We sell garden machines through dealers and want a robotic lawn mower for owners who won't bury a boundary wire. It will share a charging dock that is already designed.

1. Volume is 20,000 a year. Factory cost is to stay under €330, without the dock.
2. It keeps a lawn of 700 m² within one eight-hour day, also near trees and houses, and avoids obstacles.
3. The cut is 240 mm wide. Its height is set from 30 to 60 mm without tools. Along a wall, no more than 100 mm stays uncut.
4. It runs at 18 V and mows for one hour per charge, at 45 W on average.
5. It climbs slopes of 40 %.
6. The dock gives 21 V and 3 A through two sprung pins, 44 mm apart and 110 mm above the ground. They stand on a plug 60 mm wide and 20 mm high, centred at that height, and reach 45 mm past the mower's bumper. Docking may be off by 12 mm sideways and 5 mm in height.
7. It measures at most 700 x 460 x 300 mm and 12 kg, and is carried in one hand.
8. It stays outdoors from spring to autumn and is hosed clean: IP56.
9. It meets IEC 60335-2-107. The blades stop within 2 s when the stop button is pressed or the mower is lifted. The button withstands 150 N.
10. The front senses a touch and withstands a push of 160 N.
11. The owner changes blades and battery with ordinary hand tools.

## Design

**What the lawn asks**

At 0.4 m/s a 240 mm cut covers 0.24 × 0.4 × 3,600 = 346 m² an hour, or about 240 m² if overlap and turns take 30 %. So 700 m² takes three hours of mowing with two charges between.

On 40 % at the 12 kg limit, the slope pulls 44 N and rolling resistance, taken as a tenth of the load, 11 N. On wheels of 112 mm radius that is 55 × 0.112 / 2 = 3.1 N m each.

**Choices of layout**

| Question | Chosen | Alternative | Why it loses |
|---|---|---|---|
| Drive | two driven rear wheels, two front casters | four driven wheels | two more gearmotors add 1.4 kg and their cost; two already give the torque |
| Cutting height | cutter slides upright | cutter on a 150 mm swinging arm | 30 mm of range tilts the disc by up to 5.7° each way, 24 mm across the cut |
| Touch | sliding bumper | floating outer shell | the camera in the shell would shift at every touch |
| Energy | five cells, 3 Ah | ten cells | one hour needs 45 Wh, and five give 54 Wh when new; ten cost more |
| Finding its way | satellite receiver with corrections, camera, two ranging sensors | satellite alone | reception fails under trees, and it sees no obstacles |

**Wheels that push and wheels that follow**

Each rear wheel has a 25 W brushless motor with a 100:1 planetary reducer, rated at 4.5 N m against 3.1. The reducer's hexagon shaft plugs into a 12 mm spindle on two 6001 bearings, so the wheel's load stays off the reducer. The tread's middle lies 9 mm outside the outer bearing's middle.

Two flats drive the wheel. At 4.5 N m their edges press the glass-filled hub with about 22 MPa, over 19.8 mm of length and 7.9 mm of width. A stalled motor doubles that, so the controller must cut stalls short; whether the polypropylene lasts is to be tested.

The casters swivel freely. When the mower is lifted their stems drop 10 mm and take a magnet from a Hall sensor. Lifted by its rear handle, it first tips on the casters, which don't drop, and a tilt sensor must allow the slope's 22°. So the tail needs its own lift sensor, which stops the disc wherever the mower is held.

**A cutter that rises with its guard**

Three blades swing on a disc at 2,800 rpm, so that they give way to stones. Each weighs 2.5 g and pulls outward with 0.0025 × 293² × 0.103 = 22 N.

Motor, disc and guard form one carriage on two 8 mm guides. The guard's rim therefore stays 3 mm below the blades at every height. A freely turning skid plate under the disc keeps the ground off the blades.

A stepper motor with a Tr8 x 2 screw lifts the carriage. Its weight is about 14 N, and the bellows that seals it adds 10 N at the top. This load acts 58 mm from the screw, and the bushes are 25 mm apart, so they take 24 × 58 / 25 = 56 N each way. With friction of 0.15 the lift needs about 40 N; 60 N is rated. The thread's lead angle is 5°, under the friction angle of 8.5°, so it holds without a brake.

**A nose that feels and charges**

The bumper slides 6 mm on two steel rods. Each is guided at the socket and again 111 mm further back, where 2 mm of play to each side lets the bumper turn by a degree, so that an off-centre touch shouldn't jam it; corners are to be tested. The springs need an estimated 12 to 18 N.

At full speed 12 kg carries ½ × 12 × 0.4² = 1 J, and the springs take only 15 N × 6 mm = 0.09 J. Four stop teeth take the rest and pass it through ribs to the tub.

A comb under the bumper leads the fixed nose by 6 to 7 mm, at least the travel, so low obstacles are felt too. The charging contacts lie 42 mm behind the bumper's face, so the dock's pins are pressed in by 3 mm.

**One dry box**

Sealing every board singly means many small gaskets. Instead a tub with one lid holds the main electronics and the drive motors. A foam cord is squeezed from 4.6 to 3.2 mm under fourteen screws, at most 110 mm apart. Magnets signal the bumper and the stop button through the plastic, and the casters' drop through rubber caps.

The stop button is a flap hinged behind its face, so it goes down wherever it is hit. It needs an estimated 3 N at its front edge. It drops a relay, and shorted windings brake the disc: 0.001 kg m² × 293 rad/s / 2 s = 0.15 N m, against the motor's 0.4 N m peak. Shorted windings brake less as the disc slows, so the time has to be measured.

**Materials and processes at 20,000 a year**

| Pieces | Material | Process, and what it asks |
|---|---|---|
| Tub, hatch, wheels, lift frame, motor cup, guard | PP-GF30 | moulded; drafted walls, mostly 3 mm |
| Lid, keypad case, charging socket | PC-ABS, V0 for the socket | moulded; flat sealing faces |
| Covers, bumper, comb, stop button | ASA, for sunlight | moulded |
| Axle housings, blade disc, skid hub | PA6-GF30 | moulded; bearing seats then bored |
| Tyres | TPE | moulded onto the wheels |
| Lenses, camera window | PC | moulded |
| Caster forks, motor plates | S355, galvanised steel | stamped |
| Blades | 420 stainless | stamped, hardened, ground |
| Stems, caster axles, blade screws | stainless, 23MnB4 | headed from wire |
| Spindles, disc hub | 303 stainless, 6061-T6 | turned, for true seats |
| Seals | EPDM, foam | moulded or die-cut |

The cost aim decides for moulded nylon axle housings with two bored seats, rather than machined castings. It also has one Hall board serve in four places, and two equal halves make each caster wheel.

Motors, bearings, battery, camera, radio and antenna are bought.

**Leads**

Leads run along the tub's sides through two slotted holders. The blade motor's have a loop for the lift. Battery and charging leads pass rubber seals in the floor. Two sealed M12 plugs on the lid let the body come off whole, once the bumper and the charging socket are off.

**Building and servicing it**

1. Fit floor seals, casters and wheel drives to the tub.
2. Set the carriage on its guides and screw the lift frame over it.
3. Fit the boards, then the seal and lid.
4. Build the covers into one body, plug it in, and fix it with six screws from below.
5. Add charging socket, bumper, bellows, guard, disc and skid plate, then wheels and battery.

The skid plate's 13 mm windows turn over the 9 mm blade screws, so blades are changed with a 2.5 mm hexagon key. The battery lies under a strap, behind a hatch with six screws.

**Check against the brief**

| Need | Verdict |
|---|---|
| 1 Cost | not costed; two driven wheels, five cells, nylon housings and repeated parts serve it |
| 2 Lawn of 700 m², obstacles | to be tested; about five hours with charging |
| 3 Cut | width and height met: 240 mm wide, 25 to 65 mm high; 87 mm uncut with the wheel touching the wall, so it must steer within 13 mm of it, which isn't shown yet and is to be tested |
| 4 One hour | met until the pack has lost a sixth and is due for changing: 18 V × 3 Ah = 54 Wh against 45 Wh; 2.5 Ah cells of the same size would give 45 Wh and leave no reserve; the 3 Ah cells cost more and are to be tested; the charging diode keeps the dock's 21 V from quite filling them, which uses up part of the spare sixth, and how much has to be worked out |
| 5 Slope | torque met, 3.1 of 4.5 N m; grip on wet grass to be tested |
| 6 Dock | met: the opening, about 89 x 33 mm, leaves 14.7 mm sideways and, as it sits 1 mm low, 5.7 mm in height |
| 7 Size, mass, carrying | met: 602 x 414 x 261 mm, 10 kg, rear handle 47 mm clear of the tub |
| 8 IP56 | to be tested |
| 9 Safety, 2 s, 150 N | missed while only the tail is lifted; the rest to be tested; if one of the button's trunnions takes all 121 N of a blow at the rear edge, at 2.1 mm, it sees about 30 MPa; ASA yields at about 45, but the notch at the sharp root is still to be worked out |
| 10 Front, 160 N | touch missed above 142 mm; the rest to be tested; a centred push gives about 4 MPa on the four teeth, but the narrow strips of bumper round the charging opening and a corner blow aren't worked out |
| 11 Service | met: blade, hatch and strap screws all have sockets for hand keys |

Weak spots: in the middle the comb ends 56 mm above the ground, so a lower edge passes under it and can strike a caster or the guard. Ribs tie the caster towers to the tub's walls for that; what towers and guard withstand must be calculated. Above 142 mm the nose is fixed, so overhanging obstacles depend on camera and ranging sensors. A child touched there isn't felt, so the controller must also stop the mower when the wheel motors' current jumps; how light a touch this finds is to be tested, and if it is too coarse, the bumper must reach higher.

**Unfelt lifts and touches**

The tail's lift sensor isn't in the model that follows. The wheel drives are screwed fast to the tub, so it has to be worked out how a rear wheel can drop when it is unloaded, as the casters do, and still be driven and sealed. This holds up the mower's release, and so do the tests of the stop by motor current and of the 3 Ah cells.

design.py (build123d, millimetres) builds the pieces and their assembly, and ends with product, the parts list, where each made piece names the folder of its shop programs. Its other words: bodies: what moves as one, the first standing still; joins: how the copies of a body hold; joints: a tree, each at 0 in the pose drawn; holds_by: the pair that keeps a setting, or hand, or load; lifted: off the floor for this move; stops: copies that meet at the end of a range; couples: gears, screws, belts and cables; rolls: how it runs on the floor; springs: their two ends; cables: drawn only; order: each copy with the way it comes from, and how far; show: about six seconds of the product at work; along: threaded on before the wire is fixed; yearly: how many are made in a year; spec: the ratings, loads, sizes and flows of such a product; turn: leaves its place by turning; drives: what moves each axis; unit: two parts of one bought reducer or screw. Part 1 of 4:

FILE: design.py
"""Wire-free robotic lawn mower, 18 V, 240 mm cut. Nose toward -y, left side at +x, rear axle over the origin."""
import math
from functools import cache

from build123d import *


WALL = 3
DRAFT = 1.2
ROOT_R, SMALL_ROOT_R = WALL / 2, 1  # inside corners between walls, and between thinner walls
SHUT_OFF = 3.5  # the lean of edges along which the mould's halves shut on each other
SEAM = 0.4  # between neighbouring covers
PILOT, CLEAR, BOSS = 3.2, 4.4, 8  # for 3.9 thread-forming screws
SMALL_PILOT, SMALL_CLEAR, SMALL_BOSS = 2.3, 3.2, 6  # for 2.9 thread-forming screws

# Body in plan, at the waist seam
NOSE_Y, HALF, NOSE_R, CORNER_R = -472, 165, 450, 50
CORNER_Y = NOSE_Y + NOSE_R - math.sqrt((NOSE_R - CORNER_R) ** 2 - (HALF - CORNER_R) ** 2)
SKIRT_Z, CHIN_Z, COMB_Z = 47, 97, 85
WAIST_Z, WAIST_RISE, ARCH_SEAM_Z = 142, 0.12, 174
BAND_H, BAND_IN, LEDGE_IN = 18, 10, 32
LEDGE_Z = WAIST_Z + BAND_H
LAMP_X, LAMP_Z, LAMP_END_Y, LAMP_IN = 69, 148, -412, 15
LENS_GATE_Y = -452.4  # on the inner end of each lens, under the hood

# Facets, each by three points; the wheel arch stands on the flare of the skirt
ARCH_SIDE = [(199, 0, 47), (199, -100, 47), (195.5, 0, 214)]
ARCH_FRONT = [(196, -193, 95), (163, -198, 95), (196, -133, 220)]
ARCH_TOP = [(192, -134, 222), (152, -134, 218), (192, 19, 252)]
ARCH_BEVEL = [(192, -134, 222), (170, 25, 251), (189, 35, 238)]
ARCH_END = [(190, 38, 238), (135, 72, 238), (190, 34, 252)]
ARCH_BACK = [(0, 72, 230), (50, 72, 230), (0, 70.5, 252)]
FLARE_SIDE = [(166.2, -398, 86), (198, -189, 86), (167, -398, 47)]
FLARE_TOP = [(168, -418, 86), (197, -190, 88), (163, -200, 97)]
ARCH_LINE = [(-163, 40), (-147, 100), (-122, 174), (-117, 197), (-112, 206), (-104, 212.5), (72.5, 251)]  # y, z round the wheel
SCOOP_R, EDGE_R = 18, 2.5
TAIL_HALF, TAIL_Y, DECK_Z = 138, 120, 252
TAIL_FACETS = [
    [(TAIL_HALF, 0, 174), (TAIL_HALF, 50, 174), (TAIL_HALF - 2, 0, 230)],
    [(95, 0, 253), (95, 50, 253), (136, 0, 230)],
    [(TAIL_HALF, 76, 174), (106, TAIL_Y, 174), (TAIL_HALF, 72, 230)],
    [(0, TAIL_Y, 174), (50, TAIL_Y, 174), (0, TAIL_Y - 1.5, 215)],
    [(0, 110, 252), (50, 110, 252), (0, 118, 244)],
]

# Hood sections: y, height in the middle, crown, half width on the ledge, slope of the flank, radius of the ridge
HOOD_ROWS = [
    (-464, 155, 18, 96, 52, 30), (-454, 166, 17, 112, 52, 30), (-443, 176, 15, 130, 52, 30), (-430, 185, 14, 143, 51, 30),
    (-415, 193, 13, 150.5, 50, 30), (-398, 200, 11, 153, 50, 28), (-375, 208, 9, 153, 51, 26), (-345, 218, 7, 153, 53, 24),
    (-310, 229, 5, 153, 54, 22), (-270, 239, 5, 153, 55, 20), (-225, 247, 5, 153, 56, 18), (-175, 254, 4, 153, 56, 16),
    (-120, 257, 4, 153, 54, 14), (-65, 257, 3, 153, 52, 12), (-15, 255, 3, 153, 48, 12), (25, 252, 3, 153, 44, 12),
]
RIDGE_X, HOOD_END_Y = 116, 8
HOOD_SEAM = [(0, -325, 222), (50, -325, 222), (0, -299, 176)]
POD_Y, POD_HALF, POD_TOP_HALF, POD_Z, POD_TOP_Z, POD_ARCH = -461, 51, 46, 155, 186, 7  # camera housing
VISOR_HALF, VISOR_Y, VISOR_Z = 52, -360, 220
RAIN_AT, RAIN_Z, RAIN_PITCH = (0, -274), 231, 12
PANEL_HALF, PANEL_Y, PANEL_Z, PANEL_R = 46, (-140, -40), 254, 10
FILM_T, FILM_GAP = 0.2, 0.3
KEY_XS, KEY_Y, KEY_D, LED_Y = (-30, -10, 10, 30), -58, 16, -76  # over a window this wide, the film and its switch give at about 4.5 N
START_AT, START_D, START_HOLE = (0, -16), 40, 34.6

# Stop button: a flap, hinged under the deck behind its face
STOP_HALF, STOP_Y, STOP_TOP_Z = 45, (15, 93), (261.5, 254)
HINGE_Y, HINGE_Z, HINGE_D, HINGE_HALF, STOP_SWING = 108, 242, 4.4, 37, 3  # the swing in degrees
WELL_Z, STOP_TRAY_Z, STOP_TRAY_T, STOP_LUG_Y = 245, 234, 2.5, (24, 36)
STOP_SPRINGS, STOP_MAGNETS, STOP_SCREWS = [(-20, 78), (20, 78)], [(-20, 34), (20, 34)], [(56, 26), (56, 100)]

# Bumper, charging socket and comb. The comb rides on the bumper, and leads the fixed body by the whole travel
BUMPER_PROUD, BUMPER_WALL, BUMPER_TRAVEL, BUMPER_END_Y = 3.8, 2.5, 6, -410
BUMPER_Z, CHIN_X = (COMB_Z + 1, WAIST_Z - 1.2), 82
PORT_HALF, PORT_Z = 46, (91, 127)
BUMPER_RODS, BUMPER_MAGNETS = [(-86, 106), (86, 106)], [(-68, 133), (68, 133)]  # x, z
ROD_D, ROD_Y, ROD_PLAY, ROD_LUG_Y = 6, (-461, -313), 0.3, -320  # the rods' ends, and the lugs that guide them at the rear
SOCKET_Y, SOCKET_SCREWS = -431, [(-88, 126), (88, 126)]  # front of the socket's plate
SOCKET_BACK_Y = SOCKET_Y + WALL
COMB_PROUD, COMB_WIDER, COMB_STEP_Z, COMB_END_Y = 5, 1.5, 64, -348
COMB_SLOTS, COMB_PITCH, COMB_SLOT, COMB_SLOT_Z = 11, 19, 8, (56, 72)
COMB_RIBS, COMB_RIB_IN, COMB_RIB_LEAN = 14, 17, 35  # how far the ribs reach in under the flange, and the lean of their backs
COMB_SCREWS, SHELF_X, SHELF_Y, SHELF_Z = [(58, -461), (72, -448)], (53, 78), -443, 95  # on two shelves of the bumper

# Screws between the covers: x, y on the left side, and the height of the joint
FRONT_COVER_SCREWS = [(64, -440, 161), (139, -370, 165)]
TOP_COVER_SCREWS = [(139, -255, 179), (139, -170, 189), (112, -22, 238)]
SIDE_SCREW = (143, -392, 145)
BODY_SCREWS = [(144, -310, 155), (144, -205, 168), (92, 96, 222)]
BOARD_T, BOARD_R = 1.6, 3
KEYPAD_Z, KEYPAD_SCREWS = 244.9, [(37, -81), (37, -10), (-37, -81), (-37, -10)]
KEYPAD_PLUGS = [(-18, -40), (-18, -47)]  # to the main board, and to the rain pins
CASE_HALF, CASE_Y, CASE_R, CASE_Z, CASE_GASKET_W = 43.6, (-87.6, 0.2), 4, (225, 244), 4  # the keypad's case, inside its gasket
CASE_SCREWS = [(53, -76), (53, -12)]
CAMERA_Z, CAMERA_Y = 174, -445
CAMERA_SCREWS = [(-14, CAMERA_Z), (14, CAMERA_Z)]
TOF_X = 94

# Drive wheels; these x run outward from the middle of the mower
WHEEL_R, TYRE_R, RIM_R, TREAD_X, TEETH = 112, 103, 99, (149, 193), 20
COVER_R, COVER_X, SPOKES, SPOKE_TURN, OVERALL_HALF = 100, 199, 5, 9, 207
CAP_R, CATCH_R = 26.5, 23.4
WEB_X, HUB_X, FLATS = 181, (176, 196), 9
PLATE_X, PLATE_T, MOUNT_HALF, MOUNT_HOLES = 130, 2, (27, 38), (18, 31)  # motor plate: half its height and length, and its screws
PEG_D, PEGS = 5, [(0, -32), (0, 32)]  # these centre the axle housing on the motor plate
GEAR_D, GEAR_PCD, GEAR_HEX, GEAR_BOSS, GEAR_L, WHEEL_MOTOR_L = 42, 32, 7, 22, 48, 53
SPINDLE_D, SPINDLE_X, BEARING_X, SEAL_X = 12, 134, (146, 158), 168  # 6001 bearings, 12 x 28 x 8
WHEEL_SEAT_D, SKID_SEAT_D = 27.94, 25.94  # bored, 0.06 tight on their bearings
GASKET_T, GASKET_GAP = 1.5, 1.2  # rubber gaskets, free and squeezed
FOAM_T, FOAM_GAP, BEAD_H = 3, 2, 0.35  # foam gaskets, free and squeezed; beads that press into the bellows

# Chassis
TUB_HALF, TUB_Y, TUB_R, RIM_Z, FLANGE = 120, (-418, 62), 24, 148, 14
FLOOR_Z, SUMP_Z, SUMP_Y = 116, 84, -58
CORD_D, GROOVE_H = 4.6, 3.2  # foam cord
LID_Z, LID_TOP_Z, DOME_Z = RIM_Z + GROOVE_H, 204, 247.5
LID_KNEE_Y, LID_KNEE_R = -330, 20  # from here the lid falls toward the nose
LID_SCREWS = [(40, -427.5), (129.5, -380), (129.5, -275), (129.5, -165), (129.5, -55), (128, 48), (45, 71.5)]
HANDLE_HALF, HANDLE_Y, GRIP_HALF, GRIP_Y, GRIP_Z = 108, 123.5, 72, 108, (92, 110)  # the grip stands 47 clear of the tub and its flange
BAY_HALF, BAY_Y, BAY_Z, BAY_R = 66, (-38, 40), 55, 6  # battery compartment
HATCH_SCREWS = [(x, y) for x in (-58, 0, 58) for y in (BAY_Y[0] - 12, BAY_Y[1] + 12)]
PACK, STRAP_SCREWS = (94, 70, 24), [(-56, 0), (56, 0)]
MAIN_Z, MAIN_HALF, MAIN_Y = 140, 88, (-80, 42)
MAIN_FRONT_SCREWS, MAIN_REAR_SCREWS = [(72, -72), (-13, -72), (-72, -72)], [(40, 29), (-40, 29)]
MAIN_SCREWS, MAIN_RESTS = MAIN_FRONT_SCREWS + MAIN_REAR_SCREWS, [(80, 29), (-80, 29)]  # the rests bear the push on the sockets
SOCKETS = dict(battery=(62, 34), charge=(82, 15), left=(81, -36), left_hall=(82, -17), right=(-81, 6), right_hall=(-82, -13), blade=(-45, -72), blade_hall=(-26, -73), lift=(28, -73), home=(0, -73),
               front_left=(52, -73), front_right=(-82, -42), stop=(0, 37), keypad=(-62, 37), vision=(-82, -58))  # on the main board
BATTERY_PEGS, BOARD_PEG_D = (8, 3), 3  # the battery socket's pegs, beside and ahead of its middle
LOW_BOARD_Z = 127
VISION_AT, VISION_HOLES, RADIO_AT, RADIO_HOLES = (0, -325), (29, 24.5), (-78, -290), (16, 25)
SPEAKER_AT, SPEAKER_EARS, SPEAKER_H = (78, -290), 24.5, 5.5
SPEAKER_Z, SPEAKER_GASKET_D = FLOOR_Z + WALL + FOAM_GAP, (34, 41)
VENT_AT, VENT_D, ANTENNA_AT = (20, -76), 7, (0, -215)
CASE_VENT_AT = (18, -43)  # lets the keypad's case breathe
LID_UNDER_Z = LID_TOP_Z - WALL
LEAD_SEALS = dict(  # the face that each flange lies on, the way that it looks, the hole, and x, y and diameter of the leads
    charge=((0, -384, FLOOR_Z + WALL), 1, 12, [(-1.8, 0, 2), (1.8, 0, 2)]),
    battery=((57, 30, SUMP_Z + WALL), 1, 14, [(-2.4, 1.5, 3), (0, -2.6, 3), (2.4, 1.5, 1.4)]),
    keypad=((-18, -43, CASE_Z[0]), -1, 18, [(0, 3, 4.5), (-2, -4, 1.2), (2, -4, 1.2)]))
NOSE_SOCKET, KEYPAD_SOCKET, SOCKET_HOLE = (72, -215), (-80, -56), 16.2  # sealed M12 sockets with an M16 neck, IEC 61076-2-101
LOOM_HOLDERS, HOLDER_Z = {-200: (88, 112), -140: (-112, -70)}, 157  # their x at each y, and their top
LOOM_SLOTS = dict(front_left=(96, -200, 152, 4), charge=(104, -200, 143, 2), front_right=(-106, -140, 152, 4), vision=(-98, -140, 146, 3), blade=(-84, -140, 150, 5), blade_hall=(-76, -140, 153, 2.5))
BATTERY_PLUG = (-24, 67)  # y, z
SENSOR_SPAN, SENSOR_HOLES, SENSOR_PLUG, SENSOR_R = 40, [(-5, -5.5), (5, -5.5)], (0, 4), 5  # Hall board

# Casters
CASTER_AT, CASTER_R, CASTER_W, TRAIL = (102, -384), 40, 38, 22
STEM_D, AXLE_D, CASTER_DROP, TOWER_Z = 10, 8, 10, (95, 126)
FORK_T, FORK_HALF, FORK_Z, FORK_W = 2.5, 20.4, 89, 26

# Cutter, drawn at a cutting height of 45
DISC_AT, CUT_Z, LIFT = (0, -190), 45, 20
CUT_R, PIVOT_R, BLADES, BLADE = 120, 97, 3, (35, 18, 0.6)
DISC_R, DISC_Z, BLADE_PLAY = 108, 56, 0.5
SKID_Z, SKID_T = 39, 2  # top face
CUP_R, CUP_Z, ARM_Z, MOTOR_Z, SLEEVE_Z = 36, 76, 163, 89, (148, 184)
MOTOR_PCD, SHIELD_PCD, RING_PCD, HUB_PCD, SKID_PCD = 42, 46, 122, 32, 60
INSERT_HOLE, INSERT_L = 5.6, 8.1  # for a standard M4 heat-set insert, 6.3 over its knurl
SHAFT_D, SHAFT_FLAT, SHAFT_END_Z, HUB_TOP_Z = 8, 7, 61, 73
GUIDES, GUIDE_D, LEAD_AT, LEAD = [(-34, -140), (34, -140)], 8, (0, -132), 2
GANTRY_Z, GANTRY_FOOT_Z, GANTRY_SCREWS = 208, 130, [(59, -148), (59, -112), (-59, -148), (-59, -112)]
HOME_MAGNET = (20, -121)
STEPPER_PITCH, STEPPER_PILOT = 31, 22  # NEMA 17


# ---------------------------------------------------------------- shapes that recur
def tan(degrees):
    return math.tan(math.radians(degrees))


def both(points):
    """Places on the left side, and their mirror images on the right."""
    return [(side * x, *rest) for side in (1, -1) for x, *rest in points]


def ring_of(radius, count, start=0, centre=(0, 0)):
    turns = [math.radians(start + 360 * k / count) for k in range(count)]
    return [(centre[0] + radius * math.cos(t), centre[1] + radius * math.sin(t)) for t in turns]


def post(at, d, z0, z1, draft=0.6, plane=Plane.XY):
    """A round boss or core pin, d across at z0, that narrows toward z1."""
    foot = Plane(plane.from_local_coords((at[0], at[1], z0)), x_dir=plane.x_dir, z_dir=plane.z_dir * math.copysign(1, z1 - z0))
    height = abs(z1 - z0)
    return Solid.make_cone(d / 2, d / 2 - height * tan(draft), height, foot) if draft else Solid.make_cylinder(d / 2, height, foot)


def rod(at, d, z0, z1, plane=Plane.XY):
    return post(at, d, z0, z1, 0, plane)


def oblong(xs, ys, r, z=0, inset=0):
    with BuildSketch() as flat:
        with Locations((sum(xs) / 2, sum(ys) / 2)):
            width, length = abs(xs[1] - xs[0]) - 2 * inset, abs(ys[1] - ys[0]) - 2 * inset
            RectangleRounded(width, length, max(r - inset, 0.3)) if r else Rectangle(width, length)
    return flat.face().outer_wire().moved(Pos(0, 0, z))


def slab(xs, ys, z0, z1, r=0, draft=0, inset=0, plane=Plane.XY):
    """A block with corners of radius r that has these sizes at z0 and narrows toward z1."""
    foot = plane * oblong(xs, ys, r, z0, inset)
    if not draft:
        return Solid.extrude(Face(foot), plane.z_dir * (z1 - z0))
    return Solid.make_loft([foot, plane * oblong(xs, ys, r, z1, inset + abs(z1 - z0) * tan(draft))], ruled=True)


def prism(points, z0, z1, plane=Plane.XY):
    return Solid.extrude(Face(plane * Wire.make_polygon([(u, v, z0) for u, v in points])), plane.z_dir * (z1 - z0))


def rib(a, b, z0, z1, root=2, draft=0.5, plane=Plane.XY):
    """A straight rib from a to b, with its root at z0."""
    run = Vector(*b) - Vector(*a)
    along = Plane(plane.from_local_coords((*a, 0)), x_dir=plane.x_dir * run.X + plane.y_dir * run.Y, z_dir=plane.z_dir)
    return slab((0, run.length), (-root / 2, root / 2), z0, z1, draft=draft, plane=along)


def turned(profile, at=(0, 0), plane=Plane.XY):
    """The solid that a closed profile of (radius, height) sweeps about an upright axis. A third number rounds that corner."""
    section = Face(Wire.make_polygon([(r, 0, z) for r, z, *corner in profile]))
    for r, z, radius in (point for point in profile if len(point) == 3):
        section = section.fillet_2d(radius, [section.vertices().sort_by_distance((r, 0, z))[0]])
    return plane * Solid.revolve(section, 360, Axis.Z).moved(Pos(*at[:2]))


def tube(bore, outside, z0, z1):
    return turned([(bore / 2, z0), (outside / 2, z0), (outside / 2, z1), (bore / 2, z1)])


def sector(radii, angles, z0, z1):
    section = Face(Wire.make_polygon([(radii[0], 0, z0), (radii[1], 0, z0), (radii[1], 0, z1), (radii[0], 0, z1)]))
    return Solid.revolve(section, angles[1] - angles[0], Axis.Z).rotate(Axis.Z, angles[0])


def bead(r, z):
    """A narrow ridge on the face z, so that a light clamp squeezes the rubber."""
    return turned([(r - 0.8, z - 0.5), (r - 0.6, z + BEAD_H), (r + 0.6, z + BEAD_H), (r + 0.8, z - 0.5)])


def facet(points, inside, inset=0):
    """The plane through three points, facing away from the point inside, and moved in by inset."""
    a, b, c = map(Vector, points)
    normal = (b - a).cross(c - a).normalized()
    normal *= math.copysign(1, normal.dot(a - Vector(inside)))
    return Plane(a - normal * inset, z_dir=normal)


def faceted(block, facets, inside, inset=0):
    for points in facets:
        block = block.split(facet(points, inside, inset), Keep.BOTTOM)
    return block


def blended(solid, radius, keep):
    return solid.fillet(radius, [edge for edge in solid.edges() if keep(edge)])


def creases(shape, hollow):
    """The sharp edges of a body: its inside corners, or else its outside ones."""
    sides = {}
    for face in shape.faces():
        for edge in face.edges():
            sides.setdefault(edge, []).append(face)
    found = ShapeList()
    for edge, faces in sides.items():
        a, b = (face.normal_at(edge @ 0.5) for face in (faces[0], faces[-1]))
        if a.get_angle(b) > 30 and (a.cross(b).dot(edge % 0.5) < 0) == hollow:
            found.append(edge)
    return found


def at_height(z):
    return lambda edge: all(abs((edge @ t).Z - z) < 0.01 for t in (0, 0.5, 1))


def over(z):
    return lambda edge: min((edge @ 0).Z, (edge @ 1).Z) > z


def rooted(shape, radius=ROOT_R, keep=lambda edge: True):
    """With its inside corners rounded."""
    return shape.fillet(radius, creases(shape, True).filter_by(keep))


def eased(shape, radius=ROOT_R, keep=lambda edge: True):
    """With its outside edges rounded; taken out of a piece, it leaves round inside corners."""
    return shape.fillet(radius, creases(shape, False).filter_by(keep))


def flipped(shape):
    return shape.mirror(Plane.YZ)


def side_profile(points, x0=-260, x1=260):
    """A side view of (y, z) drawn across the mower."""
    return prism(points, x0, x1, Plane.YZ)


FORWARD = Plane.XZ  # sketches of (x, z); heights run toward the nose, as -y


# ---------------------------------------------------------------- the skin
def waist(y):
    return min(WAIST_Z + WAIST_RISE * max(y - CORNER_Y, 0), ARCH_SEAM_Z)


def below_waist(lift=0, level=ARCH_SEAM_Z):
    top_y = CORNER_Y + (level - WAIST_Z) / WAIST_RISE
    return side_profile([(-560, -40), (-560, WAIST_Z + lift), (CORNER_Y, WAIST_Z + lift), (top_y, level + lift), (220, level + lift), (220, -40)])


def below_ledge(lift=0):
    return below_waist(BAND_H + lift, 200)


def plan(inset, z, end_y=-100, rise=0, wider=0, flare=0):
    """The body's outline: a bowed nose, two round corners, and sides that run back to end_y, rising and flaring on the way."""
    big, r, cx = NOSE_R - inset, CORNER_R - inset, HALF - CORNER_R + wider
    reach = NOSE_R - CORNER_R
    turn = math.asin(cx / reach)
    cy = NOSE_Y + NOSE_R - reach * math.cos(turn)
    corner = lambda side, t: Vector(side * (cx + r * math.sin(t)), cy - r * math.cos(t), z)
    end = lambda side: Vector(side * (cx + r + flare * (end_y - cy)), end_y, z + rise * (end_y - cy))
    half_way, square = (turn + math.pi / 2) / 2, math.pi / 2
    return Wire([
        Edge.make_three_point_arc(corner(-1, turn), (0, NOSE_Y + NOSE_R - big, z), corner(1, turn)),
        Edge.make_three_point_arc(corner(1, turn), corner(1, half_way), corner(1, square)),
        Edge.make_line(corner(1, square), end(1)), Edge.make_line(end(1), end(-1)), Edge.make_line(end(-1), corner(-1, square)),
        Edge.make_three_point_arc(corner(-1, square), corner(-1, half_way), corner(-1, turn)),
    ])


def hull(inset, z0=30, z1=200, draft=DRAFT, **words):
    """The upright body below the waist; inset holds at the height of the waist."""
    return Solid.make_loft([plan(inset + (z - WAIST_Z) * tan(draft), z, **words) for z in (z0, z1)], ruled=True)


@cache
def band(wall=0):
    """The bevelled band above the waist, closed at the ledge on which the hood stands."""
    lean = BAND_IN / BAND_H
    inset = lambda up: wall * math.hypot(1, lean) + up * lean
    rings = [plan(inset(-8), 60), plan(inset(-8), WAIST_Z - 8, rise=WAIST_RISE), plan(inset(BAND_H + 6), LEDGE_Z + 6, rise=WAIST_RISE), plan(inset(BAND_H + 6), 240)]
    return Solid.make_loft(rings, ruled=True) & below_ledge(-wall)


def arch_block(wall=0, x0=0):
    block = slab((x0, 220), (-260, 72 - wall), 20 - wall, DECK_Z - 0.6 - wall)
    return faceted(block, [ARCH_SIDE, ARCH_FRONT, ARCH_TOP, ARCH_BEVEL, ARCH_END, ARCH_BACK], (120, -50, 150), wall)


def on_facets(edge, *facets):
    return all(abs(facet(points, (0, 0, 0)).to_local_coords(edge.center()).Z) < 0.01 for points in facets)


@cache
def arch(wall=0):
    """The left wheel arch, from the middle of the mower out."""
    block = arch_block(wall)
    if wall:
        return block
    ridges = [(ARCH_SIDE, ARCH_FRONT), (ARCH_TOP, ARCH_FRONT), (ARCH_BEVEL, ARCH_FRONT), (ARCH_TOP, ARCH_BEVEL), (ARCH_SIDE, ARCH_BEVEL)]
    return blended(block, EDGE_R, lambda edge: any(on_facets(edge, *pair) for pair in ridges))


@cache
def flank(wall=0):
    """The flare of the left skirt, which sweeps up into the arch."""
    inside = (150, -100, 60)
    flare = faceted(slab((140, 220), (CORNER_Y + 2, -120), 20 - wall, 120), [FLARE_TOP], inside, wall)
    step = (flare + faceted(slab((140, 220), (-260, -120), 20 - wall, 190), [ARCH_FRONT], inside, wall)).solid()
    ledge, front = facet(FLARE_TOP, inside, wall), facet(ARCH_FRONT, inside, wall)
    step = blended(step, SCOOP_R + wall, lambda edge: all(abs(plane.to_local_coords(edge.center()).Z) < 0.01 for plane in (ledge, front)))
    step = faceted(step, [ARCH_SIDE, FLARE_SIDE], inside, wall)
    if wall:
        return step
    return blended(step, EDGE_R, lambda edge: on_facets(edge, ARCH_SIDE, ARCH_FRONT) or on_facets(edge, FLARE_SIDE, FLARE_TOP))


@cache
def tail(wall=0):
    block = slab((-150, 150), (HOOD_END_Y + 1 + wall, 140), 150 - wall, DECK_Z - wall)
    front = [(0, HOOD_END_Y + 1, 220), (50, HOOD_END_Y + 1, 220), (0, HOOD_END_Y + 2, DECK_Z)]
    block = faceted(block, [front, *TAIL_FACETS, *[[(-x, y, z) for x, y, z in points] for points in TAIL_FACETS[:3]]], (0, 60, 200), wall)
    return block if wall else blended(block, 4, lambda edge: edge.center().Z > 175 and edge.center().Y > 20)


def under_arches():
    y, z = ARCH_LINE[-1]
    return side_profile([*ARCH_LINE, (y + (z - 10) * tan(SHUT_OFF), 10), (ARCH_LINE[0][0], 10)])


def wheel_room(side=1):
    """What the arch leaves open round a wheel."""
    room = faceted(under_arches(), [[(126, 0, ARCH_SEAM_Z), (126, 50, ARCH_SEAM_Z), (126 + (DECK_Z - ARCH_SEAM_Z) * tan(SHUT_OFF), 0, DECK_Z)]], (200, 0, 100))
    return room if side > 0 else flipped(room)


def hood_section(row, wall, slope):
    y, top, crown, half, lean, radius = row
    sink = wall * math.hypot(1, slope)
    bow, foot_z = RIDGE_X ** 2 / (2 * crown), LEDGE_Z + WAIST_RISE * max(y - CORNER_Y, 0)
    out = Vector(math.sin(math.radians(lean)), math.cos(math.radians(lean)))  # the flank's normal
    centre, radius = Vector(0, top - sink - bow), radius - wall
    rise = (Vector(half, foot_z) - centre).dot(out) - wall * math.hypot(1, slope * 0.6) - radius
    down = Vector(out.Y, -out.X)
    ridge = centre + out * rise - down * math.sqrt((bow - radius) ** 2 - rise ** 2)
    up = (ridge - centre).normalized()
    low = foot_z - 45 - wall
    a, m, b = ridge + up * radius, ridge + (up + out).normalized() * radius, ridge + out * radius
    foot = b + down * ((low - b.Y) / down.Y)
    at = lambda p, side=1: Vector(side * p.X, y, p.Y)
    return Wire([
        Edge.make_three_point_arc(at(a, -1), (0, y, top - sink), at(a)), Edge.make_three_point_arc(at(a), at(m), at(b)),
        Edge.make_line(at(b), at(foot)), Edge.make_line(at(foot), at(foot, -1)), Edge.make_line(at(foot, -1), at(b, -1)),
        Edge.make_three_point_arc(at(b, -1), at(m, -1), at(a, -1)),
    ])


@cache
def hood(wall=0):
    rows = HOOD_ROWS
    near = [(rows[max(k - 1, 0)], rows[min(k + 1, len(rows) - 1)]) for k in range(len(rows))]
    dome = Solid.make_loft([hood_section(row, wall, (b[1] - a[1]) / (b[0] - a[0])) for row, (a, b) in zip(rows, near)])
    return faceted(dome, [[(0, HOOD_END_Y + 0.5, 225), (50, HOOD_END_Y + 0.5, 225), (0, HOOD_END_Y - 1, 255)]], (0, -100, 200), wall)


def pod_outline(y, inset=0, low=POD_Z):
    lean = (POD_HALF - POD_TOP_HALF) / (POD_TOP_Z - POD_Z)
    side = lambda s, z: Vector(s * (POD_HALF - inset - (z - POD_Z) * lean), y, z)
    high = POD_TOP_Z - inset * 0.7
    return Wire([
        Edge.make_line(side(-1, low), side(1, low)), Edge.make_line(side(1, low), side(1, high)),
        Edge.make_three_point_arc(side(1, high), (0, y, POD_TOP_Z + POD_ARCH - inset), side(-1, high)), Edge.make_line(side(-1, high), side(-1, low)),
    ])


def pod_face(back=0):
    return [(0, POD_Y + back, POD_Z), (50, POD_Y + back, POD_Z), (0, POD_Y + 4 + back, POD_TOP_Z)]


def pod(inset=0, back=0, low=140):
    """The camera housing, which rises a little as it runs back into the hood."""
    return faceted(Solid.extrude(Face(pod_outline(-470, inset, low)), (0, 75, 3)), [pod_face(back)], (0, -400, 170))


# ---------------------------------------------------------------- covers
def seat_of_hood(lift=SEAM):
    """All that lies under the hood's rim: the ledge and the inner part of both arches."""
    saddle = faceted(slab((0, 230), (-260, 80), 100, 270), [ARCH_FRONT, ARCH_TOP], (120, -50, 150), -lift)
    return below_ledge(lift) + saddle + flipped(saddle)


def cover_boss(x, y, z):
    return post((x, y), BOSS + 0.6, z + 32, z) & hood(WALL / 2)


def cover_pilot(x, y, z):
    """Cored right up to the wall."""
    return post((x, y), PILOT, z, z + 9.5, 0.5) + (post((x, y), PILOT - 0.2, z + 9, z + 32, 0.5) & hood(WALL - 0.4))


def visor():
    """The lip of the top cover that stands over the slot."""
    side = [(VISOR_Y, VISOR_Z - WALL + 0.4), (VISOR_Y + 0.1, VISOR_Z), (-318, 225.4), (-308, 227.6), (-308, 227), (-318, 222.6)]
    return side_profile(side, -VISOR_HALF, VISOR_HALF)


def hood_slot():
    return slab((-VISOR_HALF, VISOR_HALF), (VISOR_Y - 2, -290), 190, 240, r=3, inset=-SEAM)


def camera_opening():
    return pod(WALL + 0.5, -3) & slab((-60, 60), (-470, POD_Y + 12), 100, 200)


def make_front_cover():
    with BuildPart() as cover:
        add([hood(), pod()])
        add([hood(WALL), pod(WALL, WALL, 130)], mode=Mode.SUBTRACT)
        add([seat_of_hood(), hood_slot(), camera_opening()], mode=Mode.SUBTRACT)
        split(bisect_by=facet(HOOD_SEAM, (0, -400, 200), SEAM / 2), keep=Keep.BOTTOM)
        for x, y, z in both(FRONT_COVER_SCREWS):
            add(cover_boss(x, y, z))
            add(cover_pilot(x, y, z), mode=Mode.SUBTRACT)
    return cover.part


def rain_cup(wall=0):
    x, y = RAIN_AT
    return slab((x - 13, x + 13), (y - 7, y + 7), 246, RAIN_Z - wall, r=2.5, draft=5, inset=-wall)


def top_cover_recesses():
    return [rain_cup(), slab((-PANEL_HALF, PANEL_HALF), PANEL_Y, PANEL_Z, 262, r=PANEL_R), rod(START_AT, START_D + 4, PANEL_Z - 1, 262)]


def top_cover_pads(wall):
    """Floors under the recesses, so that the wall stays even."""
    pads = [rain_cup(wall), slab((-PANEL_HALF, PANEL_HALF), PANEL_Y, 259, PANEL_Z - wall, r=PANEL_R, draft=3, inset=-wall), post(START_AT, START_D + 4 + 2 * wall, 259, PANEL_Z - 1 - wall, 3)]
    return pads


def case_outline(out, z0, z1, draft=0):
    return slab((-CASE_HALF, CASE_HALF), CASE_Y, z0, z1, r=CASE_R, draft=draft, inset=-out)


def case_rib():
    """Runs round the keypad and presses into the gasket of its case; at the rear it is a ledge on the cover's wall."""
    foot, xs = CASE_Z[1] + FOAM_GAP, (-CASE_HALF - 1, CASE_HALF + 1)
    outside = slab(xs, (CASE_Y[0] - 1, 20), 258, foot, r=CASE_R + 1, draft=0.5, inset=-2.1)
    return (outside & hood(WALL / 2)) - slab(xs, (CASE_Y[0] - 1, CASE_Y[1] + 2.4), foot, 260, r=CASE_R + 1, draft=0.5)


def make_top_cover():
    with BuildPart() as cover:
        add(hood())
        add(hood(WALL).cut(*top_cover_pads(WALL - 0.5)), mode=Mode.SUBTRACT)
        add([case_rib(), *[post(at, SMALL_BOSS + 0.3, 258, CASE_Z[1]) & hood(WALL / 2) for at in both(CASE_SCREWS)]])
        add([post(at, SMALL_PILOT, CASE_Z[1], 258, 0.5) & hood(WALL - 0.5) for at in both(CASE_SCREWS)], mode=Mode.SUBTRACT)
        add([seat_of_hood(), *top_cover_recesses()], mode=Mode.SUBTRACT)
        split(bisect_by=facet(HOOD_SEAM, (0, -100, 200), SEAM / 2), keep=Keep.BOTTOM)
        add(visor())
        add(rib((0, RAIN_AT[1] - 6), (0, RAIN_AT[1] + 6), RAIN_Z - 1, RAIN_Z + 4))  # keeps the two pins apart
        for x, y, z in both(TOP_COVER_SCREWS):
            add(cover_boss(x, y, z))
            add(cover_pilot(x, y, z), mode=Mode.SUBTRACT)
        for at in KEYPAD_SCREWS:
            add(post(at, SMALL_BOSS, PANEL_Z - 1, KEYPAD_Z + BOARD_T))
            add(post(at, SMALL_PILOT, KEYPAD_Z, PANEL_Z - 0.7), mode=Mode.SUBTRACT)
        holes = [rod((x, KEY_Y), KEY_D, 245, 262) for x in KEY_XS] + [rod((x, LED_Y), 4, 245, 262) for x in KEY_XS]
        add([*holes, rod(START_AT, START_HOLE, 245, 262), *[rod((x * RAIN_PITCH / 2, RAIN_AT[1]), 3.1, 220, 240) for x in (-1, 1)]], mode=Mode.SUBTRACT)
    return cover.part


def make_keypad_case():
    """Shuts the keypad board in from below; the film and the start button seal it from above."""
    floor, top = CASE_Z
    with BuildPart() as case:
        add(rooted(eased(case_outline(1, top, floor, 1.5), CASE_R, at_height(floor)) + case_outline(CASE_GASKET_W, top, top - 2.5, 2)))
        add([slab((math.copysign(CASE_HALF, x), x + math.copysign(4.5, x)), (y - 5, y + 5), top, top - 2.5, r=3, draft=2) for x, y in both(CASE_SCREWS)])
        add([eased(case_outline(-1.6, top, floor + WALL, 1.5), keep=at_height(floor + WALL)), *seal_holes("keypad")], mode=Mode.SUBTRACT)
        add([rod(at, SMALL_CLEAR, top - 3, top) for at in both(CASE_SCREWS)] + [rod(CASE_VENT_AT, VENT_D, floor, floor + WALL)], mode=Mode.SUBTRACT)
    return case.part


def make_keypad_gasket():
    with BuildPart() as gasket:
        add(case_outline(CASE_GASKET_W, 0, FOAM_T))
        add(case_outline(0, 0, FOAM_T), mode=Mode.SUBTRACT)
    return gasket.part


def lamp_room(gap=0):
    """The window of the left lamp strip: round the corner, from its sill up through the ledge."""
    ends = [(LAMP_X + gap, -490), (190, -490), (190, LAMP_END_Y - gap), (LAMP_X + gap, LAMP_END_Y - gap)]
    return prism(ends, LAMP_Z, LEDGE_Z + 8) - hull(LAMP_IN - gap, 130, 180, 0)


def gate_relief():
    """Leaves room for the stub of the left lens's gate, under the hood's rim"""
    return slab((LAMP_X - 1, LAMP_X + 1), (LENS_GATE_Y - 1.1, LENS_GATE_Y + 1.6), LAMP_Z, LEDGE_Z + 8)


def lamp_windows():
    left = lamp_room() + gate_relief()
    return [left, flipped(left)]


def window_notch():
    return slab((-POD_HALF + WALL, POD_HALF - WALL), (-480, POD_Y + 7), POD_Z, 170)


def stop_well(wall=0, low=WELL_Z):
    return slab((-STOP_HALF - 1, STOP_HALF + 1), (STOP_Y[0] - 1, STOP_Y[1] + 1), DECK_Z + 4, low, r=9, draft=1.5, inset=-wall - 0.2)


def frame_opening():
    return hull(LEDGE_IN, 150, 260, 0, end_y=-150) + slab((-124, 124), (-200, -100), 150, 260, r=12) + slab((-103, 103), (-200, 2), 150, 260, r=12)


def frame_bodies(wall):
    return band(wall).fuse(arch(wall), flipped(arch(wall)), tail(wall))


@cache
def band_room():
    return eased(band(WALL), keep=over(LEDGE_Z - WALL - 1))


def frame_room():
    """The frame's hollow, with round corners."""
    left = eased(arch(WALL), keep=lambda edge: edge.center().X > 1 and edge.center().Z > 110)
    room = band_room().fuse(left, flipped(left), eased(tail(WALL), keep=lambda edge: edge.center().Z > ARCH_SEAM_Z + 1))
    return room - rooted(stop_well(WALL - 0.5) + slab((-60, 60), (0, 105), DECK_Z - WALL, DECK_Z + 5), SMALL_ROOT_R)


def make_frame():
    with BuildPart() as frame:
        add(frame_bodies(0))
        add(frame_room(), mode=Mode.SUBTRACT)
        add([below_waist(SEAM / 2), wheel_room(1), wheel_room(-1), stop_well(0, WELL_Z - 1), frame_opening()], mode=Mode.SUBTRACT)
        add([*lamp_windows(), window_notch()], mode=Mode.SUBTRACT)
        for x, y, z in both(FRONT_COVER_SCREWS + TOP_COVER_SCREWS):
            add(post((x, y), 10.5, z - 5, z))
            add(rod((x, y), CLEAR, z - 6, z + 1), mode=Mode.SUBTRACT)
        for x, y, z in both([SIDE_SCREW, *BODY_SCREWS]):
            add(post((x, y), BOSS + 0.8, z + 42, z) & frame_bodies(WALL / 2))
            add(post((x, y), PILOT, z, z + 14 if y < 0 else DECK_Z - WALL - 1, 0.5), mode=Mode.SUBTRACT)
        for at in both(STOP_SCREWS):
            add(post(at, BOSS + 0.3, DECK_Z - 1, STOP_TRAY_Z))
            add(post(at, PILOT, STOP_TRAY_Z, DECK_Z - WALL + 0.5, 0.5), mode=Mode.SUBTRACT)
        for x in (HINGE_HALF + 2.2, -HINGE_HALF - 2.2):  # these close the bearings of the stop button
            add(rib((x, STOP_Y[1] + 2), (x, TAIL_Y), DECK_Z, HINGE_Z + HINGE_D / 2 + 0.1, 2.2) & tail(WALL / 2))
    return frame.part


CHIN_Y, COMB_CUT_Y, PAD_H = CORNER_Y + 1.7, -420, 7


def side_top(wall=0):
    """All that lies under the side panel's top: the waist, and ahead of it the chin under the bumper."""
    chin = side_profile([(-560, CHIN_Z - wall), (CHIN_Y + wall, CHIN_Z - wall), (CHIN_Y + wall + (200 - CHIN_Z + wall) * tan(SHUT_OFF), 200), (-560, 200)])
    return below_waist(-SEAM / 2 - wall) - chin


def side_bodies(wall):
    return (hull(wall, 20 - wall, end_y=-120) + flank(wall)) & side_top(wall)


def comb_step():
    return side_profile([(-500, 0), (COMB_CUT_Y + BUMPER_Z[0] * tan(SHUT_OFF), 0), (COMB_CUT_Y, BUMPER_Z[0]), (-500, BUMPER_Z[0])])


def side_openings():
    inner = hull(LEDGE_IN - 6, 10, 200, 0, end_y=-90) + slab((-200, CHIN_X), (-500, -90), 10, 200)
    return [inner, wheel_room(1), slab((0, 250), (-500, -50), 0, SKIRT_Z), comb_step()]


@cache
def make_side_panel_left():
    with BuildPart() as panel:
        add(rooted(side_bodies(0)))
        add(eased(side_bodies(WALL), keep=lambda edge: edge.center().Z > SKIRT_Z and edge.center().Y < ARCH_LINE[2][0]), mode=Mode.SUBTRACT)
        add(side_openings(), mode=Mode.SUBTRACT)
        for x, y, z in [SIDE_SCREW, *BODY_SCREWS[:2]]:
            add(post((x, y), 11, z - PAD_H, z))
            add(rod((x, y), CLEAR, z - PAD_H, z + 1), mode=Mode.SUBTRACT)
    return panel.part


def make_side_panel_right():
    with BuildPart() as panel:
        add(make_side_panel_left())
        mirror(about=Plane.YZ, mode=Mode.REPLACE)
    return panel.part


def comb_body(wall=0):
    return hull(wall - COMB_PROUD, 30 - wall, COMB_Z - wall, end_y=-330 + wall, wider=COMB_WIDER, flare=0.15)


def comb_cuts():
    steps = side_profile([(-423, 90), (-414, COMB_STEP_Z), (COMB_END_Y - 7, COMB_STEP_Z), (COMB_END_Y, SKIRT_Z), (-300, SKIRT_Z), (-300, 90)])
    reach = (COMB_SLOTS - 1) / 2 * COMB_PITCH + COMB_SLOT / 2
    low, high = COMB_SLOT_Z
    teeth = [(-reach - 25, 20)]
    for k in range(COMB_SLOTS):
        x = (k - (COMB_SLOTS - 1) / 2) * COMB_PITCH
        teeth += [(x - COMB_SLOT / 2 - 1, low), (x - COMB_SLOT / 2 + 0.5, high - 2), (x - 2, high), (x + 2, high), (x + COMB_SLOT / 2 - 0.5, high - 2), (x + COMB_SLOT / 2 + 1, low)]
    return steps, prism([*teeth, (reach + 25, 20)], 440, 500, FORWARD)


def comb_ribs():
    """One behind each tooth, and two behind the wall beyond each outer slot"""
    xs = [(k - (COMB_RIBS - 1) / 2) * COMB_PITCH for k in range(COMB_RIBS)]
    room = comb_body(1) - hull(COMB_RIB_IN + (WAIST_Z - COMB_Z + WALL) * tan(COMB_RIB_LEAN), 50, 90, COMB_RIB_LEAN)
    return [rib((x, -485), (x, -430), COMB_Z - 1.5, COMB_SLOT_Z[0] + 2) & room for x in xs]


def make_comb():
    with BuildPart() as comb:
        add(comb_body())
        add([eased(comb_body(WALL), keep=lambda edge: at_height(COMB_Z - WALL)(edge) and edge.center().Y < -340), *comb_cuts(), slab((-250, 250), (-500, -300), 0, SKIRT_Z)], mode=Mode.SUBTRACT)
        add(hull(24, 70, 90, 0) + (hull(2.2 - COMB_PROUD, 70, 90, 0, wider=COMB_WIDER) & slab((-250, 250), (COMB_CUT_Y - BUMPER_TRAVEL - 1.5, -300), 60, 100)), mode=Mode.SUBTRACT)
        add(comb_ribs())
        add([rod(at, CLEAR, 70, 90) for at in both(COMB_SCREWS)], mode=Mode.SUBTRACT)
    return comb.part


def bumper_body(wall=0):
    return hull(wall - 0.8, 50, 180, wider=BUMPER_PROUD - 0.8)


def bumper_front():
    """The bumper as seen from ahead."""
    low, high = BUMPER_Z
    left = [(CHIN_X - 5, low), (CHIN_X - 1, CHIN_Z + 0.8), (200, CHIN_Z + 0.8), (200, high)]
    return prism(left + [(-x, z) for x, z in left[::-1]], 380, 500, FORWARD)


def bumper_ends():
    y = BUMPER_END_Y
    return side_profile([(y - 9, 40), (y - 9, CHIN_Z + 0.8), (y - 3, CHIN_Z + 4), (y, CHIN_Z + 16), (y, 190), (-300, 190), (-300, 40)])


def bumper_port(wall=0):
    return slab((-PORT_HALF, PORT_HALF), PORT_Z, 477, 466 if wall else 460, r=5, draft=12, inset=-wall - 1, plane=FORWARD)


BUMPER_SPRING, BUMPER_SPRING_Y, BUMPER_MAGNET_Y = (14, 0.9), (-457, SOCKET_Y), -425  # the spring's outside and its wire
ROD_BOSS, ROD_BOSS_Y, ROD_SEAT, ROD_GROOVE = 11, -441, 5.9, (5, 0.8)  # groove for a DIN 6799 clip


def spring_seat(at, reach, z0, z1, plane=Plane.XY):
    """Two crossed ribs round a peg."""
    u, v = at
    return [rib((u - reach, v), (u + reach, v), z0, z1, 1.6, plane=plane), rib((u, v - reach), (u, v + reach), z0, z1, 1.6, plane=plane)]


def rod_slot(at, sideways, y0, y1):
    """Guides a bumper rod closely in height, and leaves it this much room to each side."""
    (x, z), r = at, (ROD_D + ROD_PLAY) / 2
    with BuildSketch(FORWARD.offset(-y0)) as slot:
        with Locations((x, z)):
            SlotOverall(2 * (r + sideways), 2 * r) if sideways else Circle(r)
    return Solid.extrude(slot.sketch.face(), (0, y1 - y0, 0))


def comb_shelf():
    """The left shelf, with two gussets above it and the comb's bosses below."""
    low, top = SHELF_Z, SHELF_Z + BUMPER_WALL
    plate = slab(SHELF_X, (low - 0.2, top + 0.2), 472, -SHELF_Y, draft=0.6, plane=FORWARD)
    slope = [(0, SHELF_Y - 1, top), (9, SHELF_Y - 1, top), (0, -466, top + 26)]
    gussets = [faceted(rib((x, top - 1), (x, top + 32), 472, -SHELF_Y - 1, 1.8, plane=FORWARD), [slope], (0, -470, low)) for x in (SHELF_X[0] + 2, COMB_SCREWS[1][0])]
    return plate.fuse(*gussets, *[post(at, BOSS + 0.2, low + 1, COMB_Z) for at in COMB_SCREWS]) & bumper_body(1)


def bumper_ribs():
    """Two level ribs on each side stiffen it from the port round the corner."""
    ribs = []
    for x, z in BUMPER_RODS[1:] + BUMPER_MAGNETS[1:]:
        blade = side_profile([(-475, z - 1.1), (-475, z + 1.1), (-405, z + 0.45), (-405, z - 0.45)], SHELF_X[0] + 2, 200)
        ribs.append((blade & bumper_body(1)) - hull(11, 50, 180, 0, wider=BUMPER_PROUD - 0.8))
    ribs[0] -= post(BUMPER_RODS[1], BUMPER_SPRING[0] + 3, 440, 0.5 - BUMPER_SPRING_Y[0], plane=FORWARD)  # room for the spring
    return ribs + [flipped(part) for part in ribs]


def make_bumper(moulded=False):
    """moulded: with the tapered holes that the mould leaves, before they are drilled for the rods."""
    with BuildPart() as bumper:
        add(bumper_body())
        add(bumper_body(BUMPER_WALL) - bumper_port(2), mode=Mode.SUBTRACT)
        add(bumper_ribs())
        add(bumper_front(), mode=Mode.INTERSECT)
        add([bumper_ends(), bumper_port()], mode=Mode.SUBTRACT)
        add([comb_shelf(), flipped(comb_shelf())])
        add([post(at, PILOT, COMB_Z, SHELF_Z + 0.9, 0.5) for at in both(COMB_SCREWS)], mode=Mode.SUBTRACT)
        for at in BUMPER_RODS:
            add(post(at, ROD_BOSS + 0.4, 470, -ROD_BOSS_Y, 0.5, FORWARD).fuse(*spring_seat(at, BUMPER_SPRING[0] / 2 + 0.6, 470, -BUMPER_SPRING_Y[0], FORWARD)) & bumper_body(1))
            seat = post(at, ROD_SEAT - 0.5, -ROD_BOSS_Y, -ROD_Y[0], plane=FORWARD) if moulded else rod(at, ROD_SEAT, -ROD_BOSS_Y, -ROD_Y[0], FORWARD)
            add([seat, post(at, ROD_D + 0.9, -ROD_BOSS_Y, 1 - ROD_BOSS_Y, 30, FORWARD)], mode=Mode.SUBTRACT)
        for at in BUMPER_MAGNETS:
            add(post(at, 14.4, 472, -BUMPER_MAGNET_Y, plane=FORWARD) & bumper_body(1))
            add([post(at, 10.2, -BUMPER_MAGNET_Y, 5 - BUMPER_MAGNET_Y, 0.6, FORWARD), post(at, 9.2, 5 - BUMPER_MAGNET_Y, 464, 0.5, FORWARD)], mode=Mode.SUBTRACT)
    return bumper.part


ROD_L, ROD_CLIP = ROD_Y[1] - ROD_Y[0], SOCKET_BACK_Y - ROD_Y[0] - 0.1


def rod_profile():
    r = ROD_D / 2
    return [(0, 0), (r - 0.5, 0), (r, 0.5), (r, ROD_L - 2), (r - 1, ROD_L), (0, ROD_L)]


def make_bumper_rod():
    """The end on z = 0 is knurled, and pressed into the bumper."""
    with BuildPart() as bar:
        add(turned(rod_profile()))
        add(tube(ROD_GROOVE[0], ROD_D + 1, ROD_CLIP, ROD_CLIP + ROD_GROOVE[1]), mode=Mode.SUBTRACT)
    return bar.part


@cache
def make_lamp_lens_left():
    with BuildPart() as lens:
        add(band() & lamp_room(0.2))
        add(band(2), mode=Mode.SUBTRACT)
    return lens.part


def make_lamp_lens_right():
    with BuildPart() as lens:
        add(make_lamp_lens_left())
        mirror(about=Plane.YZ, mode=Mode.REPLACE)
    return lens.part


def make_camera_window():
    with BuildPart() as window:
        add(Solid.extrude(Face(pod_outline(-470, WALL + 0.2, POD_Z)), (0, 30, 0)) & pod(WALL + 0.55, 0.8))
        split(bisect_by=facet(pod_face(3.3), (0, -500, 170)), keep=Keep.BOTTOM)
        for at in CAMERA_SCREWS:
            add(post(at, SMALL_BOSS, 456.5, -CAMERA_Y, plane=FORWARD))
            add(post(at, SMALL_PILOT, -CAMERA_Y, 454.5, plane=FORWARD), mode=Mode.SUBTRACT)
    return window.part


def stop_body(wall=0):
    block = slab((-STOP_HALF, STOP_HALF), STOP_Y, HINGE_Z - wall, 266, r=8, draft=2, inset=wall)
    block = faceted(block, [[(0, STOP_Y[0], STOP_TOP_Z[0]), (9, STOP_Y[0], STOP_TOP_Z[0]), (0, STOP_Y[1], STOP_TOP_Z[1])]], (0, 50, 0), wall)
    return block.fillet(SMALL_ROOT_R if wall else 2, block.faces().sort_by(Axis.Z)[-1].edges())


STOP_SPRING, STOP_SPRING_Z, STOP_MAGNET_Z = (11, 0.8), 249, LID_TOP_Z + 5  # the spring's outside and its wire
STOP_RIBS = [((-STOP_HALF, y), (STOP_HALF, y)) for y in (STOP_MAGNETS[0][1], 60)] + [((x, STOP_Y[0]), (x, STOP_Y[1])) for x in (-31, -9, 9, 31)]  # for a blow of the palm
SPRING_PEG = (8.6, 5)  # outside and core

def make_stop_button():
    """A tongue runs back under the deck to two trunnions. Two lugs at the front stop it both ways."""
    with BuildPart() as button:
        tongue = slab((-HINGE_HALF, HINGE_HALF), (STOP_Y[1] - 1.5, HINGE_Y + 3), HINGE_Z, HINGE_Z + 2.6, draft=2)
        add(rooted(stop_body() + tongue, SMALL_ROOT_R, over(HINGE_Z + 1)))
        add(stop_body(2.2), mode=Mode.SUBTRACT)
        add([rib(a, b, STOP_TOP_Z[0], HINGE_Z, 1.6) & stop_body(1) for a, b in STOP_RIBS])
        for side in (1, -1):
            add(rod((HINGE_Y, HINGE_Z), HINGE_D, side * (HINGE_HALF - 6), side * (HINGE_HALF + 5), Plane.YZ))
            add(slab((side * (STOP_HALF - 1.5), side * (STOP_HALF + 4.5)), STOP_LUG_Y, HINGE_Z, WELL_Z, draft=2))
        for at in STOP_SPRINGS:
            add(post(at, SPRING_PEG[0], 258, STOP_SPRING_Z - 4).fuse(*spring_seat(at, STOP_SPRING[0] / 2 + 1, 258, STOP_SPRING_Z)) & stop_body(1))
            add(post(at, SPRING_PEG[1], STOP_SPRING_Z - 4, 258) & stop_body(2.2), mode=Mode.SUBTRACT)
        for at in STOP_MAGNETS:
            add(post(at, 12.4, 258.5, STOP_MAGNET_Z))
            add([rod(at, 8.1, STOP_MAGNET_Z, STOP_MAGNET_Z + 3), post(at, 7.2, STOP_MAGNET_Z + 3, 256.5, 0.5)], mode=Mode.SUBTRACT)
    return button.part


STOP_TRAY = ((-63, 63), (17, 113.5))


def make_stop_tray():
    """Screwed under the deck, it carries the stop button's bearings, springs and lower stops, and drains through its window."""
    top, under, r = STOP_TRAY_Z, STOP_TRAY_Z - STOP_TRAY_T, HINGE_D / 2 + 0.15
    pressed = [(0, HINGE_Y, HINGE_Z), (9, HINGE_Y, HINGE_Z), (0, HINGE_Y - 100, HINGE_Z - 100 * tan(STOP_SWING))]
    with BuildPart() as tray:
        add(slab(*STOP_TRAY, top, under - 4, r=6, draft=1.5))
        add([slab(*STOP_TRAY, under - 4, under, r=6, draft=1.5, inset=2.1), slab((-32, 32), (25, 62), top, under, r=6, draft=2)], mode=Mode.SUBTRACT)
        add([rib((STOP_TRAY[0][0] + 1, y), (STOP_TRAY[0][1] - 1, y), under + 1, under - 4, 1.8) for y in (68, HINGE_Y)])
        for side in (1, -1):
            x = side * (HINGE_HALF + 2.1)
            add(rib((x, HINGE_Y - 7), (x, HINGE_Y + 5), top - 1, HINGE_Z + HINGE_D / 2 - 0.1, 3.4))
            add(faceted(rib((side * (STOP_HALF + 1), STOP_LUG_Y[0] - 1), (side * (STOP_HALF + 1), STOP_LUG_Y[1]), top - 1, HINGE_Z, 2.6), [pressed], (0, 0, 0)))
        add([rod((HINGE_Y, HINGE_Z), 2 * r, -50, 50, Plane.YZ), slab((-50, 50), (HINGE_Y - r, HINGE_Y + r), HINGE_Z, HINGE_Z + 5, draft=-1)], mode=Mode.SUBTRACT)
        add([post(at, SPRING_PEG[0], top - 1, top + 4) for at in STOP_SPRINGS])
        add([post(at, SPRING_PEG[1], top + 4, top) for at in STOP_SPRINGS] + [rod(at, CLEAR, under, top) for at in both(STOP_SCREWS)], mode=Mode.SUBTRACT)
    return tray.part


START_GROOVE_Z = (PANEL_Z - 3.35, PANEL_Z - 1.15)  # grips the cover's 2.5 ledge


def make_start_button():
    """A rubber key that seals its hole like a grommet. Its crown gives, and its stem presses the keypad's switch."""
    r, neck, stem, (under, over) = START_D / 2, START_HOLE / 2 + 0.25, KEYPAD_Z + BOARD_T + 5.3, START_GROOVE_Z
    with BuildPart() as button:
        add(turned([(0, 257.6), (r - 3, 257.2), (r - 0.1, 255.8), (r, over), (neck, over), (neck, under), (neck + 0.55, under), (neck - 0.7, under - 2.2),
                    (neck - 2.4, under - 2.2), (neck - 2.6, 255.3), (2.1, 255.6), (2, stem), (0, stem)], START_AT))
    return button.part


def make_panel_film():
    with BuildPart() as film:
        add(slab((-PANEL_HALF, PANEL_HALF), PANEL_Y, 0, FILM_T, r=PANEL_R, inset=FILM_GAP))
    return film.part


# ---------------------------------------------------------------- drive wheels: built about z, which points outward from the middle of the mower
COVER_SCREWS = ring_of(66, SPOKES)
MID_TREAD = sum(TREAD_X) / 2


def flatted(d, flats, z0, z1):
    return rod((0, 0), d, z0, z1) & slab((-d, d), (-flats / 2, flats / 2), z0, z1)


def rim_profile():
    inner, outer = TREAD_X
    return [(RIM_R - 0.6, inner), (RIM_R, WEB_X), (RIM_R - 0.3, outer)]


def make_wheel():
    inner, outer = TREAD_X
    labyrinth = [(23, WEB_X, SMALL_ROOT_R), (23.3, inner + 15), (25.2, inner + 15), (25.5, WEB_X, SMALL_ROOT_R)]  # round the axle housing
    with BuildPart() as wheel:
        add(turned([*rim_profile(), (RIM_R - 3.2, outer), (RIM_R - 3.6, WEB_X + WALL, ROOT_R), (10.3, WEB_X + WALL), (10, HUB_X[1]), (0, HUB_X[1]), (0, HUB_X[0]), (10, HUB_X[0]),
                    (10.2, WEB_X), *labyrinth, (RIM_R - 3.8, WEB_X, ROOT_R), (RIM_R - 3.2, inner)]))
        for a, b in zip(ring_of(24, 10, 18), ring_of(RIM_R - 2, 10, 18)):
            add(rib(a, b, WEB_X + 1, inner + 16, 2.3))
        for a, b in zip(ring_of(9, 10, 18), ring_of(RIM_R - 2, 10, 18)):
            add(rib(a, b, WEB_X + 1, outer - 2, 2.2))
        add([flatted(12.1, FLATS + 0.1, HUB_X[0], HUB_X[1]), *[rod(at, CLEAR, WEB_X, WEB_X + WALL) for at in COVER_SCREWS]], mode=Mode.SUBTRACT)
    return wheel.part


def tooth(x):
    """A cleat from the middle of the tread out to one edge."""
    outline = lambda z, less: Wire.make_polygon([(TYRE_R - 2, -4 + less, z), (WHEEL_R - less, -1.6 + less, z), (WHEEL_R - less, 1.6 - less, z), (TYRE_R - 2, 4 - less, z)])
    return Solid.make_loft([outline(MID_TREAD, 0.02), outline(x, 0.4)], ruled=True)


def make_tyre():
    inner, outer = TREAD_X
    with BuildPart() as tyre:
        add(turned([*rim_profile(), (TYRE_R - 1.5, outer), (TYRE_R - 0.5, outer - 1.5), (TYRE_R, MID_TREAD), (TYRE_R - 0.5, inner + 1.5), (TYRE_R - 1.5, inner)]))
        add([tooth(outer - 1).rotate(Axis.Z, 360 / TEETH * k) for k in range(TEETH)])
        add([tooth(inner + 1).rotate(Axis.Z, 360 / TEETH * (k + 0.5)) for k in range(TEETH)])
    return tyre.part


def cover_dish(wall=0):
    """The wheel cover's face: a shallow dish with five faceted spokes."""
    foot = TREAD_X[1] - 1 - wall
    dish = turned([(0, foot), (COVER_R - wall + 0.1, foot), (COVER_R - wall, COVER_X - 3 - wall / 2), (COVER_R - 6 - wall / 2, COVER_X - wall), (0, COVER_X - wall)])
    flat = [Vector(87, 0, COVER_X), Vector(87, 9, COVER_X), Vector(COVER_R, 0, COVER_X - 3.6)]
    ends = [[point.rotate(Axis.Z, 360 / SPOKES * k) for point in flat] for k in range(SPOKES)]
    dish = faceted(dish, ends, (0, 0, 190), wall)  # a flat at the end of each spoke
    if wall:
        dish = eased(dish, SMALL_ROOT_R, over(TREAD_X[1]))
    peak = OVERALL_HALF - 0.5
    sides = [[(28, side * 11, COVER_X), (86, side * 35, COVER_X), (70, side * 20, peak)] for side in (1, -1)]
    slopes = [[(28, 0, COVER_X + 2), (28, 9, COVER_X + 2), (70, 0, peak)], [(70, 0, peak), (70, 9, peak), (87, 0, COVER_X)]]
    spoke = faceted(slab((22, 100), (-45, 45), COVER_X - 0.8 - wall, 215), sides + slopes, (60, 0, 195), wall)
    if wall:
        spoke = blended(spoke, ROOT_R, lambda edge: edge.center().Z > COVER_X - wall and edge.center().X > 23 and abs(edge.center().Y) > 1)  # behind its ridges
    return dish.fuse(*[spoke.rotate(Axis.Z, 360 / SPOKES * k) for k in range(SPOKES)])


def cap_seat(wall=0):
    return post((0, 0), 58 + 2 * wall, 212, COVER_X - 2 - wall, 5)


def make_wheel_cover():
    with BuildPart() as cover:
        add(cover_dish())
        add([cover_dish(2.4) - cap_seat(2.2), cap_seat(), rod((0, 0), 2 * CATCH_R + 1.4, 180, 210), rod((0, 0), 220, 180, TREAD_X[1])], mode=Mode.SUBTRACT)
        for turn in range(0, 360, 360 // SPOKES):  # spring fingers that hold the hub cap
            add(sector((CATCH_R, CATCH_R + 1), (turn + 22, turn + 30), COVER_X - 4.2, COVER_X - 2))
            add([sector((CATCH_R + 2, CATCH_R + 2.9), (turn, turn + 33), 190, 200), sector((CATCH_R - 1, CATCH_R + 2.5), (turn + 30, turn + 33), 190, 200)], mode=Mode.SUBTRACT)
        for at in COVER_SCREWS:
            add(post(at, BOSS, 204.5, WEB_X + WALL))
            add(post(at, PILOT, WEB_X + WALL, 202, 0.5), mode=Mode.SUBTRACT)
    return cover.part


PRY_NOTCH = (6, 3.2)  # width and height


def pry_notch():
    return slab((-PRY_NOTCH[0] / 2, PRY_NOTCH[0] / 2), (COVER_X - 3, COVER_X - 2 + PRY_NOTCH[1]), CAP_R + 30, CATCH_R, plane=FORWARD)
